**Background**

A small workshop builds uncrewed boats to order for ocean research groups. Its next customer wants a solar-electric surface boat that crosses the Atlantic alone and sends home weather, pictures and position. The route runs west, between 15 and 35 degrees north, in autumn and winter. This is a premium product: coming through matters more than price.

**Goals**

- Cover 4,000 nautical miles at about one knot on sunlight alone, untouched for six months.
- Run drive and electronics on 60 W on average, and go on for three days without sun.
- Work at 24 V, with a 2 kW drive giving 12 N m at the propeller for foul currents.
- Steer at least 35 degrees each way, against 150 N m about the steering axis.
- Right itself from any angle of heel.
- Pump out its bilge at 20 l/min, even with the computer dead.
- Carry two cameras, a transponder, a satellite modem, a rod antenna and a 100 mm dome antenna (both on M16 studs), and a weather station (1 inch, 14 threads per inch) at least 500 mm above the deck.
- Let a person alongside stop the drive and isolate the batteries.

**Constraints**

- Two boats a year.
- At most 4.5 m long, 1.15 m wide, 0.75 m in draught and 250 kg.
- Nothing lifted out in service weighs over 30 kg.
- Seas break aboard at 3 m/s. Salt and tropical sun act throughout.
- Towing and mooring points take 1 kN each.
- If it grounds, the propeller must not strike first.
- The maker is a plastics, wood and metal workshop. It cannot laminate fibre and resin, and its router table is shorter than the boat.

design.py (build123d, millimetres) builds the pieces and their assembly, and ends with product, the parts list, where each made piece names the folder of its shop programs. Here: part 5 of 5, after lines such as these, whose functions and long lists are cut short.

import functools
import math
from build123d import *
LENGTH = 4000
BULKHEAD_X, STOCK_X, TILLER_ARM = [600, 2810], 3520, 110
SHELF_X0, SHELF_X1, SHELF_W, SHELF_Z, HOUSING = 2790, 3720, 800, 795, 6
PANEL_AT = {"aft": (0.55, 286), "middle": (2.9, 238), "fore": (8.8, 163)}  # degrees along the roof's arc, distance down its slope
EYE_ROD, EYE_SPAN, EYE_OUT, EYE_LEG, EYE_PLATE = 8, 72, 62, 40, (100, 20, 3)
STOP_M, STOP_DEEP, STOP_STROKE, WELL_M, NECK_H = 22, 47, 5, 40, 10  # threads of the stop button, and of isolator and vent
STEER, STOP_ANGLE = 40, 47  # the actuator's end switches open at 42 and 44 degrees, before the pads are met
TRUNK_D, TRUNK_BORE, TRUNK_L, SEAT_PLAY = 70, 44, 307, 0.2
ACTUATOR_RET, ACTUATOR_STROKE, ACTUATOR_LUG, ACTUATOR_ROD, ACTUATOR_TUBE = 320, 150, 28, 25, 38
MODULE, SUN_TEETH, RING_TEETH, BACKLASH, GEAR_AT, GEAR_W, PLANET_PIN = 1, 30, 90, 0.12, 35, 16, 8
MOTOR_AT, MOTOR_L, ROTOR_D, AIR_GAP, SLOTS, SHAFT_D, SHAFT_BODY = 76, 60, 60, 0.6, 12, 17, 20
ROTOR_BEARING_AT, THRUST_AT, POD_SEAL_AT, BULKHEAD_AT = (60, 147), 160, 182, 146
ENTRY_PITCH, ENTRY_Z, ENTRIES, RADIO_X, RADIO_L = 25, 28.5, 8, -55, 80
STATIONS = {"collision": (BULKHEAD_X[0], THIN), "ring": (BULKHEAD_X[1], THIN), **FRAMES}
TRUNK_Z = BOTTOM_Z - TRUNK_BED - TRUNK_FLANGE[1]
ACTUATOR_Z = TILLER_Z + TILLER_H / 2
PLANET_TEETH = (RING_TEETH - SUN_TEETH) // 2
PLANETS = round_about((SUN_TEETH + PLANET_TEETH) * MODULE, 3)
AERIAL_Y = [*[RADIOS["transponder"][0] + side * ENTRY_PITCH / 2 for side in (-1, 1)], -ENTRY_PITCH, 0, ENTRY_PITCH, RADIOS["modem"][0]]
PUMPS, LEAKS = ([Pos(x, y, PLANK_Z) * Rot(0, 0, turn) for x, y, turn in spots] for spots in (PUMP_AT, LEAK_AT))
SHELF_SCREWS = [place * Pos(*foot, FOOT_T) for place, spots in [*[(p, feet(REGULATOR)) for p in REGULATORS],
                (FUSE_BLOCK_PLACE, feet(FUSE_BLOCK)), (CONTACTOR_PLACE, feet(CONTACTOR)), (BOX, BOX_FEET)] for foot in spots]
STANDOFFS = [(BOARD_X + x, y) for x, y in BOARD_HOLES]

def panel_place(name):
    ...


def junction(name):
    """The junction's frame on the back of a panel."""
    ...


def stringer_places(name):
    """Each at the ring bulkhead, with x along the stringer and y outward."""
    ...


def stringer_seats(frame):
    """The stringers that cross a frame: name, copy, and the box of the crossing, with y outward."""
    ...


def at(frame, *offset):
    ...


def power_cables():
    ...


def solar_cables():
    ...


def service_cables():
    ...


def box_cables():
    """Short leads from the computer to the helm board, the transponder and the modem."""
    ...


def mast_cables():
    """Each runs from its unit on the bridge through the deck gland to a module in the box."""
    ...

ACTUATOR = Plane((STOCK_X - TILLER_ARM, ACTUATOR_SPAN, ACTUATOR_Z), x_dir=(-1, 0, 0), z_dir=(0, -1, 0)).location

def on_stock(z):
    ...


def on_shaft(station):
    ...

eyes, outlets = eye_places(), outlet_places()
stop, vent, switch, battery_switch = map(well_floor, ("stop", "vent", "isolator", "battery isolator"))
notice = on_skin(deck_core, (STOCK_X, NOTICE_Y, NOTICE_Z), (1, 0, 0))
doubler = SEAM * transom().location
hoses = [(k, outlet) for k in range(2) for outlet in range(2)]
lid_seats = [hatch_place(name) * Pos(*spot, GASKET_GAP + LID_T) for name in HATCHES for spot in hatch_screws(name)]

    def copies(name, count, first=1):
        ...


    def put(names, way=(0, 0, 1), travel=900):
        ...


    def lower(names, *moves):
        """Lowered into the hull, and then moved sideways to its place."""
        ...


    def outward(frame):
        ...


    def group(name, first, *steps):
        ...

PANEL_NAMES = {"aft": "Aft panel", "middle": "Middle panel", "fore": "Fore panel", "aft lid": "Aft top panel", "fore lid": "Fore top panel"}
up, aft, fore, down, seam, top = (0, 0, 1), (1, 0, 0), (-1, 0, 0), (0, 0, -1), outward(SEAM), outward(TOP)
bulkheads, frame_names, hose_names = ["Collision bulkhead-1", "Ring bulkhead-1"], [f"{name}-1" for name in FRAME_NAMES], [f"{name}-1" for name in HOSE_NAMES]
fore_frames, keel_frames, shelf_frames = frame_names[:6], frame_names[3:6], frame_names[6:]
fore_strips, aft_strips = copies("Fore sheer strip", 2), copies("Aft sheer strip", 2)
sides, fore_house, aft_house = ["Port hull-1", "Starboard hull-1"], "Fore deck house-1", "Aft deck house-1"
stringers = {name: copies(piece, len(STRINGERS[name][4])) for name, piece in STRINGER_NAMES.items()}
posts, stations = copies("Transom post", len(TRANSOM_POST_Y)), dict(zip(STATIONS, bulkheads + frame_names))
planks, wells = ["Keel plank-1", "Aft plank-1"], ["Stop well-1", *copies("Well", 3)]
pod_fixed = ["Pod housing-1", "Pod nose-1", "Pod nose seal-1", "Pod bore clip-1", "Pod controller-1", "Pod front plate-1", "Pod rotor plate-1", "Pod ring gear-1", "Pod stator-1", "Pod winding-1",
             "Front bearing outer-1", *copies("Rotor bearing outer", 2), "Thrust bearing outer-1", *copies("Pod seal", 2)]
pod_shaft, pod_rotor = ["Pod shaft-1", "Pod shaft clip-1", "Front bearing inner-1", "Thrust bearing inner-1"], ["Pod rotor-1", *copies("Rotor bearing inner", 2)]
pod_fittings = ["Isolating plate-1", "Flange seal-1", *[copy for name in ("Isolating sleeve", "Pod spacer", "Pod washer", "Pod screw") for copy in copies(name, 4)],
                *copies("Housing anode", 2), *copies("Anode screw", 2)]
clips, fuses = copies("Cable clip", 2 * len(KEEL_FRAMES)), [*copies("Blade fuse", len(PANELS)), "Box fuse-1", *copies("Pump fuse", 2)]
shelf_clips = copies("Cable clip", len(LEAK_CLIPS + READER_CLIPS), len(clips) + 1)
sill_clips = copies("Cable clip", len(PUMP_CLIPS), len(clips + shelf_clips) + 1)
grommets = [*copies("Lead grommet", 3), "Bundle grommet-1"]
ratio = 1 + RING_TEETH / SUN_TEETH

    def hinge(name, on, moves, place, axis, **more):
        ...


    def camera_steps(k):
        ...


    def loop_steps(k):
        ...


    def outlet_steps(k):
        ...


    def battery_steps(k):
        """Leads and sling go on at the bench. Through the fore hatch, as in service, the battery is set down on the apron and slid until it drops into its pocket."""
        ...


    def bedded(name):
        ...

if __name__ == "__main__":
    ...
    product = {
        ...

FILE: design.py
        "bodies": {
            "hull": sides,
            "pod": [*pod_fixed, "Stock-1", "Stock flange-1", *pod_fittings, "Stock gland-1", "Collar-1", *copies("Collar screw", 2), "Key-1", "Tiller-1", "Tiller cap-1",
                    *copies("Cap screw", 2), "Encoder ring-1", *copies("Ring screw", 2), "Clevis pin-1", "E-clip-1"],
            "propeller": [*pod_shaft, "Drive pin-1", "Propeller-1", "Propeller washer-1", "Propeller nut-1", "Anode-1"],
            "rotor": pod_rotor,
            **{f"planet {k}": [f"Pod planet-{k}"] for k in (1, 2, 3)},
            "actuator": ["Actuator housing-1", "Actuator motor-1"],
            "actuator rod": ["Actuator rod-1"],
            "stop head": ["Stop button head-1"],
            "isolator knob": ["Isolator knob-1"],
            "battery isolator knob": ["Battery isolator knob-1"]},
        # The fork's bolts take 8 N m, the lid screws 1 N m. Keel bolts and pod screws (30 N m), cap, collar, ring, reader, camera and bridge screws, shelf bolts and antenna studs go in with thread locker; the camera screws take 0.5 N m.
        # Glands, vent, stop button, isolator and box lid seal on rings of their own, which are not drawn
        "joins": [
            # ASA is bonded to ASA with methacrylate, wood to wood with epoxy, and ASA to wood, PA12 and aluminium with elastic polyurethane.
            # The beds of the framing fill its eased corners too
            [*sides, "glue"], [fore_house, aft_house, "glue"], *[["Deck joint strap-1", house, "glue"] for house in (fore_house, aft_house)],
            *[[name, side, "glue"] for side in sides for name in ["Stem-1", fore_house, aft_house, "Bow foam-1", "Forefoot strap-1", "Plank bed-1", "Framing bed-1", "Seam bed-1", "Foredeck bed-1", "Trunk bed-1"]],
            *[[name, house, "glue"] for house in (fore_house, aft_house) for name in ["Framing bed-1", "Stringer bed-1", "Seam bed-1", "Middle panel-1"]],
            *[[name, "Plank bed-1", "glue"] for name in [*planks, "Transom doubler-1", aft_house]],
            *[[name, "Framing bed-1", "glue"] for name in [*stations.values(), "Aft bearer-1", "Transom beam-1", *fore_strips, *aft_strips]],
            *[[name, "Seam bed-1", "glue"] for name in fore_strips + aft_strips], *[[name, "Stringer bed-1", "glue"] for row in [*stringers.values(), posts] for name in row],
            *[[copy, stations[frame], "glue"] for frame in STATIONS for name, k, _ in stringer_seats(frame) for copy in stringers[name][k:k + 1]],
            *[[name, "Transom beam-1", "glue"] for name in ["Transom doubler-1", *posts]], ["Trunk-1", "Trunk bed-1", "glue"],
            *[[name, "Foredeck-1", "glue"] for name in ["Stem-1", fore_house, bulkheads[0], "Foredeck bed-1", "Bow doubler-1"]], ["Bow doubler-1", bulkheads[0], "glue"], ["Fore panel-1", fore_house, "glue"],
            *[[name, aft_house, "glue"] for name in ["Fore frame bed-1", "Aft frame bed-1", *wells, "Notice-1", "Aft panel-1"]],
            *[[f"{end} frame bed-1", f"{end} hatch frame-1", "glue"] for end in ("Aft", "Fore")],
            *[[name, "Shelf-1", "glue"] for name in [bulkheads[1], *shelf_frames, "Trunk-1"]], *[[name, "Aft plank-1", "glue"] for name in [*shelf_frames, "Trunk-1"]],
            *[[name, "Keel plank-1", "glue"] for name in ["Fore frame-1", "Hog-1", "Aft bearer-1", bulkheads[1]]], *[[name, "Hog-1", "glue"] for name in keel_frames],
            *[[name, "Cradle-1", "glue"] for name in [*fore_frames[2:], "Aft bearer-1", "Cradle fence-1"]], *[[name, "Cradle fence-1", "glue"] for name in keel_frames],
            *[[name, keel_frames[k % len(keel_frames)], "glue"] for k, name in enumerate(clips)], *[[name, "Shelf-1", "glue"] for name in shelf_clips],
            *[[name, frame, "glue"] for name, frame in zip(sill_clips, shelf_frames[1:])],
            *[["Keel-1", side, "glue"] for side in sides], *[[f"Eye-{k + 1}", part, "glue"] for k, part in enumerate([*sides, "Foredeck-1"])],
            ["Bridge-1", aft_house, "glue"], ["Deck gland-1", aft_house, "glue"],
            ["Aft top panel-1", "Aft lid-1", "glue"], ["Fore top panel-1", "Fore lid-1", "glue"],
            ["Mast-1", "Mast socket-1", "glue"], ["Mast-1", "Sensor adapter-1", "glue"],
            *[[f"Stop pad-{k}", f"Stop post-{k}", "glue"] for k in (1, 2)],
            *[[name, "Trunk-1", "press"] for name in ["Lower bush-1", "Upper bush-1", *copies("Stock seal", 2)]],
            *[[name, "Fuse block-1", "press"] for name in fuses],  # their blades stick in spring contacts
            *[[name, "Bridge-1", "press"] for name in grommets], *[[f"Terminal cap-{k}", f"Terminal nut-{k}", "press"] for k in (1, 2)],
            ["Stock-1", "Stock flange-1", "weld"],  # TIG fillet
            *[[f"{name} cells-1", f"{name}-1", "glue"] for name in PANEL_NAMES.values()], ["Antenna cap-1", "Antenna rod-1", "glue"],  # laminated and sealed by their makers
            *[[name, "Mast-1", "tie"] for name in copies("Cable tie", 2)],
            *[[name, hose_names[k // 4], "clamp"] for k, name in enumerate(copies("Hose clip", 4 * len(hoses)))],
            *[[f"Battery sling-{k}", f"Battery-{k}", "tie"] for k in (1, 2)],  # hooked and drawn tight
            *[[name, part, "tie"] for k, name in enumerate(copies("Battery strap", 4)) for part in (f"Battery-{k // 2 + 1}", "Cradle-1")]],  # buckled
        "joints": [
            hinge("steering", "hull", "pod", on_stock(TRUNK_Z + TRUNK_L / 2), up, range=[-STEER, STEER]),
            hinge("propeller", "pod", "propeller", on_shaft(THRUST_AT), aft),
            hinge("rotor", "pod", "rotor", on_shaft(MOTOR_AT), aft),
            *[hinge(f"planet {k + 1}", "propeller", f"planet {k + 1}", on_shaft(GEAR_AT + GEAR_W / 2) * Pos(*spot), aft) for k, spot in enumerate(PLANETS)],
            hinge("actuator swing", "hull", "actuator", ACTUATOR, up, range=[-1, 8]),
            {"name": "actuator stroke", "type": "slide", "on": "actuator", "moves": "actuator rod", "at": list(at(ACTUATOR, 0, 0, ACTUATOR_RET - ACTUATOR_ROD)), "axis": [0, -1, 0],
             "range": [-ACTUATOR_STROKE / 2, ACTUATOR_STROKE / 2]},
            {"name": "stop", "type": "slide", "on": "hull", "moves": "stop head", "at": list(at(stop, 0, 0, 10)), "axis": list(-outward(stop)), "range": [0, STOP_STROKE],
             "holds_by": ["Stop button-1", "Stop button head-1"]},
            hinge("isolator", "hull", "isolator knob", switch * Pos(0, 0, NECK_H), outward(switch), range=[0, 90], holds_by=["Isolator-1", "Isolator knob-1"]),
            hinge("battery isolator", "hull", "battery isolator knob", battery_switch * Pos(0, 0, NECK_H), outward(battery_switch), range=[0, 90],
                  holds_by=["Battery isolator-1", "Battery isolator knob-1"])],
        "loops": [{"between": ["actuator rod", "pod"], "at": [STOCK_X - TILLER_ARM, 0, ACTUATOR_Z], "axis": list(up)}],
        "couples": [
            {"follows": "rotor", "drive": "propeller", "ratio": ratio, "between": ["Pod rotor-1", "Pod shaft-1"], "unit": True},
            *[{"follows": f"planet {k}", "drive": "propeller", "ratio": -RING_TEETH / PLANET_TEETH, "between": [f"Pod planet-{k}", "Pod shaft-1"], "unit": True} for k in (1, 2, 3)]],
        "drives": [
            {"joint": "steering", "by": ["Actuator housing-1", "Actuator rod-1"], "rated": 175, "peak": 250, "speed": 6.2, "brake": True},
            {"joint": "propeller", "by": ["Pod stator-1", "Pod rotor-1"], "rated": 12, "peak": 15, "speed": 7800}],
        # Solar: five panels, 6 to 18 V and 6 A each, to their step-up regulators and 10 A ways of the fuse block; 1.5 mm2 pairs.
        # Battery, 24 V: two batteries in parallel, a 125 A fuse on each, to keyed plugs on the fuse block, under the aft hatch; 25 mm2. Each plus lead passes through a circuit of the battery isolator, which stays on at sea, so that chargers and pumps have the batteries behind them.
        # Pumps, 24 V 2 A each: 4 A ways of their own, and their own level switches.
        # Isolator: its two circuits lie between the fuse block and all that moves or thinks, so that neither battery nor sun feeds these when it is off.
        # Pod, 24 V 85 A: 100 A way, isolator, contactor, and through the stock to the terminal block of the pod's controller; 25 mm2. Its throttle is RS-485 from board terminal 3.
        # Box, 24 V 5.5 A: 15 A way and isolator to board terminal 1. Behind a 3 A fuse the board feeds its converter and the computer (24 V 0.5 A with what it feeds).
        # Actuator, 4 A (terminal 5): two half bridges behind a self-resetting fuse of their own. A shunt, its amplifier and a comparator chop the current at 6 A, and tell the controller, which backs off and tries again.
        # Stop: the contactor's coil (24 V 0.1 A, terminal 2) and the half bridges are fed through the stop button (terminal 6); the board switches the coil's return.
        # Logic, 5 V 3 A, from the board's converter: its controller, the encoder (terminal 4) and the leak switches (terminals 7 and 8).
        # The computer feeds and reads the cameras, the weather station (position and heading), the transponder (rod antenna, and the dome's GNSS lead) and the modem (the dome's Iridium lead).
        "cables": [*power_cables(), *solar_cables(), *service_cables(), *box_cables(), *mast_cables()],
        "order": [
            {"put": sides[:1]}, put("Stem-1", (0, 1, 0), 200), put(sides[1:], (0, 1, 0), 200), put("Forefoot strap-1"), bedded("Plank"), lower("Transom doubler-1", (-60, 0, 0)), put(planks),
            put(fore_strips, seam), put(aft_strips, seam), bedded("Seam"), put(["Hog-1", "Aft bearer-1", bulkheads[0]]),
            put("Keel-1", down, 600), put(copies("Keel sleeve", 4)), put(copies("Keel plate", 2)), put(copies("Keel washer", 4)), put(copies("Keel bolt", 4)),
            group("fore framing", "Cradle-1", put(fore_frames[2:3], fore, 100), *[lower(name, (0, 0, -2), (1100, 0, 0)) for name in keel_frames], lower("Cradle fence-1", (1400, 0, 0))),
            put(["@fore framing"]), put(fore_frames[:2]), lower(clips[:len(keel_frames)], (0, 40, 0), (60, 0, 0)), lower(clips[len(keel_frames):], (0, -40, 0), (60, 0, 0)),
            group("aft framing", "Shelf-1", *[lower(name, (0, 0, -HOUSING - 2), (400, 0, 0)) for name in shelf_frames[1:]],
                  *[lower(name, (0, 0, -HOUSING - 2), (-600, 0, 0)) for name in (shelf_frames[0], bulkheads[1])],
                  put(["Actuator fork-1"], (0, -1, 0), 100), put(copies("Fork bolt", 2), fore, 70), put(copies("Fork washer", 2), aft, 30), put(copies("Fork nut", 2), aft, 30),
                  put(copies("Stop post", 2), up, 80), put(copies("Stop pad", 2), up, 80), put(shelf_clips + sill_clips, up, 40), put(copies("Shelf washer", 2), down, 40), put(copies("Shelf bolt", 2), down, 60)),
            put(["@aft framing"]),
            group("trunk", "Trunk-1", put("Upper bush-1", up, 80), put("Stock seal-1", up, 40), put("Stock seal-2", up, 40), put("Lower bush-1", down, 80)),
            bedded("Trunk"), put(["@trunk"], down, 350),
            group("stock", "Stock-1", put("Stock flange-1", down, 40)), put(["@stock"], down, 450), put("Thrust washer-1"),
            group("collar", "Collar-1", put("Collar screw-1", aft, 20), put("Collar screw-2", (0, 1, 0), 20)), put(["@collar"]),
            lower("Key-1", (-20, 0, 0)), lower("Tiller-1", (-30, 0, 0), (0, 150, 0)), lower("Tiller cap-1", (22, 0, 0)), lower(copies("Cap screw", 2), (50, 0, 0)),
            group("encoder", "Encoder ring-1", put("Ring screw-1", aft, 30), put("Ring screw-2", (0, 1, 0), 30)), put(["@encoder"]),
            put("Reader bracket-1"), put(copies("Bracket screw", 2)), put("Encoder reader-1"), put(copies("Reader screw", 2)), put("Stock gland-1"),
            group("pod", [*pod_fixed, *pod_shaft, *pod_rotor, *copies("Pod planet", 3)], put(copies("Housing anode", 2), down, 30), put(copies("Anode screw", 2), down, 40),
                  put("Drive pin-1", up, 200), put("Propeller-1", aft, 120), put("Propeller washer-1", aft, 60), put("Propeller nut-1", aft, 60), put("Anode-1", aft, 60)),
            put("Flange seal-1", down, 20), put("Isolating plate-1", down, 20), put(["@pod"], down, 60),
            put(copies("Isolating sleeve", 4), down, 40), put(copies("Pod spacer", 4), down, 40), put(copies("Pod washer", 4), down, 20), put(copies("Pod screw", 4), down, 60),
            lower("Actuator housing-1, Actuator motor-1, Actuator rod-1", (-100, 0, 0)), lower(copies("Clevis pin", 2), (0, 0, 80), (-40, 0, 0)), lower(copies("E-clip", 2), (-40, 0, 0)),
            put(copies("Eye", 2), outward(eyes[0]), 60), lower(copies("Backing plate", 2), outward(eyes[0]) * -100), lower(copies("Eye nut", 4), outward(eyes[0]) * -100),
            put([*copies("Bilge pump", 2), *copies("Leak switch", 2)]), put(copies("Pad screw", 8)), *loop_steps(0), *loop_steps(1), *outlet_steps(0),
            group("box", "Electronics box-1", put(copies("Box gland", ENTRIES), aft, 30), put(copies("Box gland", len(AERIAL_Y), ENTRIES + 1), fore, 30),
                  put("Box plate-1", up, 120), put(copies("Plate screw", 4), up, 120), put(["Transponder-1", "Computer-1", "Satellite modem-1", *copies("Standoff", len(STANDOFFS))], up, 120),
                  put(copies("Module screw", 6), up, 120), put("Helm board-1", up, 120), put(copies("Board screw", len(STANDOFFS)), up, 120), put("Box lid-1", up, 40), put(copies("Box lid screw", 4), up, 60)),
            *[lower([name], (0, 500, 0)) for name in copies("Solar regulator", 5)], lower("Contactor-1", (-80, 0, 0)),
            group("fuse block", ["Fuse block-1", "Positive bar-1", "Negative bar-1"], put(fuses, up, 30)), lower(["@fuse block"], (0, 300, 0)),
            put(["@box"]), put(copies("Shelf screw", len(SHELF_SCREWS))),
            {"put": ["Bow foam-1"], "in_place": "poured"},
            group("foredeck", "Foredeck-1", put("Bow doubler-1", -seam, 40), put("Eye-3", seam, 60), put("Backing plate-3", -seam, 40), put(copies("Eye nut", 2, 5), -seam, 40)),
            put(["@foredeck"]), bedded("Foredeck"), put("Transom beam-1", Plane(doubler).y_dir), put(posts, Plane(doubler).y_dir),
            *[put(row, Plane(stringer_places(name)[0]).y_dir, 300) for name, row in stringers.items()], bedded("Framing"), bedded("Stringer"),
            # The straps are threaded while the boat is open, and their ends are hung from the roof frames, toward the hatch, until the batteries are in
            {"put": copies("Battery strap", 4), "in_place": "threaded"},
            group("fore house", fore_house, put("Deck joint strap-1", -seam, 500)), put(["@fore house"], seam),
            group("aft house", aft_house, put("Aft frame bed-1, Fore frame bed-1", -top, 500), put("Aft hatch frame-1, Fore hatch frame-1", -top, 500), put("Deck gland-1", top, 40), put("Deck gland nut-1", -top, 500)),
            put(["@aft house"], seam), *outlet_steps(1), *[put([name], outward(frame), 80) for name, frame in zip(wells, (stop, switch, vent, battery_switch))],
            put("Stop button-1, Stop button head-1", outward(stop), 120), lower("Stop button nut-1", outward(stop) * -60),
            lower("Isolator-1, Isolator knob-1", outward(switch) * -60), put("Well nut-1", outward(switch), 80), put("Vent-1", outward(vent), 80), lower("Well nut-2", outward(vent) * -40),
            lower("Battery isolator-1, Battery isolator knob-1", outward(battery_switch) * -90, (130, 0, 0)), put("Well nut-3", outward(battery_switch), 80),
            put("Notice-1", outward(notice), 40), *battery_steps(0), *battery_steps(1),
            *[put([f"{name}-1", f"{name} cells-1"], outward(panel_place(key) * junction(key)), 200) for key, name in PANEL_NAMES.items() if key in PANEL_AT],
            group("bridge", "Bridge-1", put(grommets[:-1], -top, 60), put(grommets[-1:], top, 60), put("Antenna mount-1, Dome flange-1, Mast socket-1", top, 60),
                  put([*copies("Mount screw", 4), *copies("Dome screw", 2), *copies("Socket screw", 4)], top, 100), put(copies("Bridge nut", 10), -top, 60),
                  put("Antenna base-1, Antenna rod-1, Antenna cap-1", top, 60), put("Dome antenna-1, Dome cover-1", top, 60),
                  put("Mast-1", top, 80), put("Sensor adapter-1", top, 60), put("Weather station-1", top, 60), *camera_steps(0), *camera_steps(1),
                  {"put": copies("Cable tie", 2), "in_place": "tied"}),
            put(["@bridge"], top, 100), put(copies("Bridge washer", 4), top, 100), put(copies("Bridge screw", 4), top, 100),
            put("Aft gasket-1, Fore gasket-1", top, 100), put("Aft lid-1, Fore lid-1", top, 100), put(copies("Lid screw seal", len(lid_seats)), top, 100), put(copies("Lid screw", len(lid_seats)), top, 100),
            *[put([f"{name}-1", f"{name} cells-1"], top, 100) for key, name in PANEL_NAMES.items() if key not in PANEL_AT]],
        "show": [  # ahead: the right-handed propeller turns clockwise, seen from astern
            {"move": {"propeller": -720}, "seconds": 1.2, "steady": True},
            {"move": {"propeller": -1620, "steering": STEER}, "seconds": 1.5, "steady": True},
            {"move": {"propeller": -3060, "steering": -STEER}, "seconds": 2.4, "steady": True},
            {"move": {"propeller": -3960, "steering": 0}, "seconds": 1.5, "steady": True}],
        "balances": True,  # it swims: its ballast keeps it upright afloat, with no drive for that, and ashore it needs a cradle
        "spec": {
            "grams": 190000,
            "size": [LENGTH + EYE_OUT, 1010, None], "volts": 24, "watts": 2000,
            "flows": [{"of": "water", "bar": 0.3, "in": list(at(pump, 0, 0, 14)), "out": list(at(outlet, 0, 0, -5)), "bore": 10} for pump, outlet in zip(PUMPS, outlets)],
            "loads": [{"joint": "propeller", "newton_metres": 12}, {"joint": "steering", "newton_metres": 150}]}}
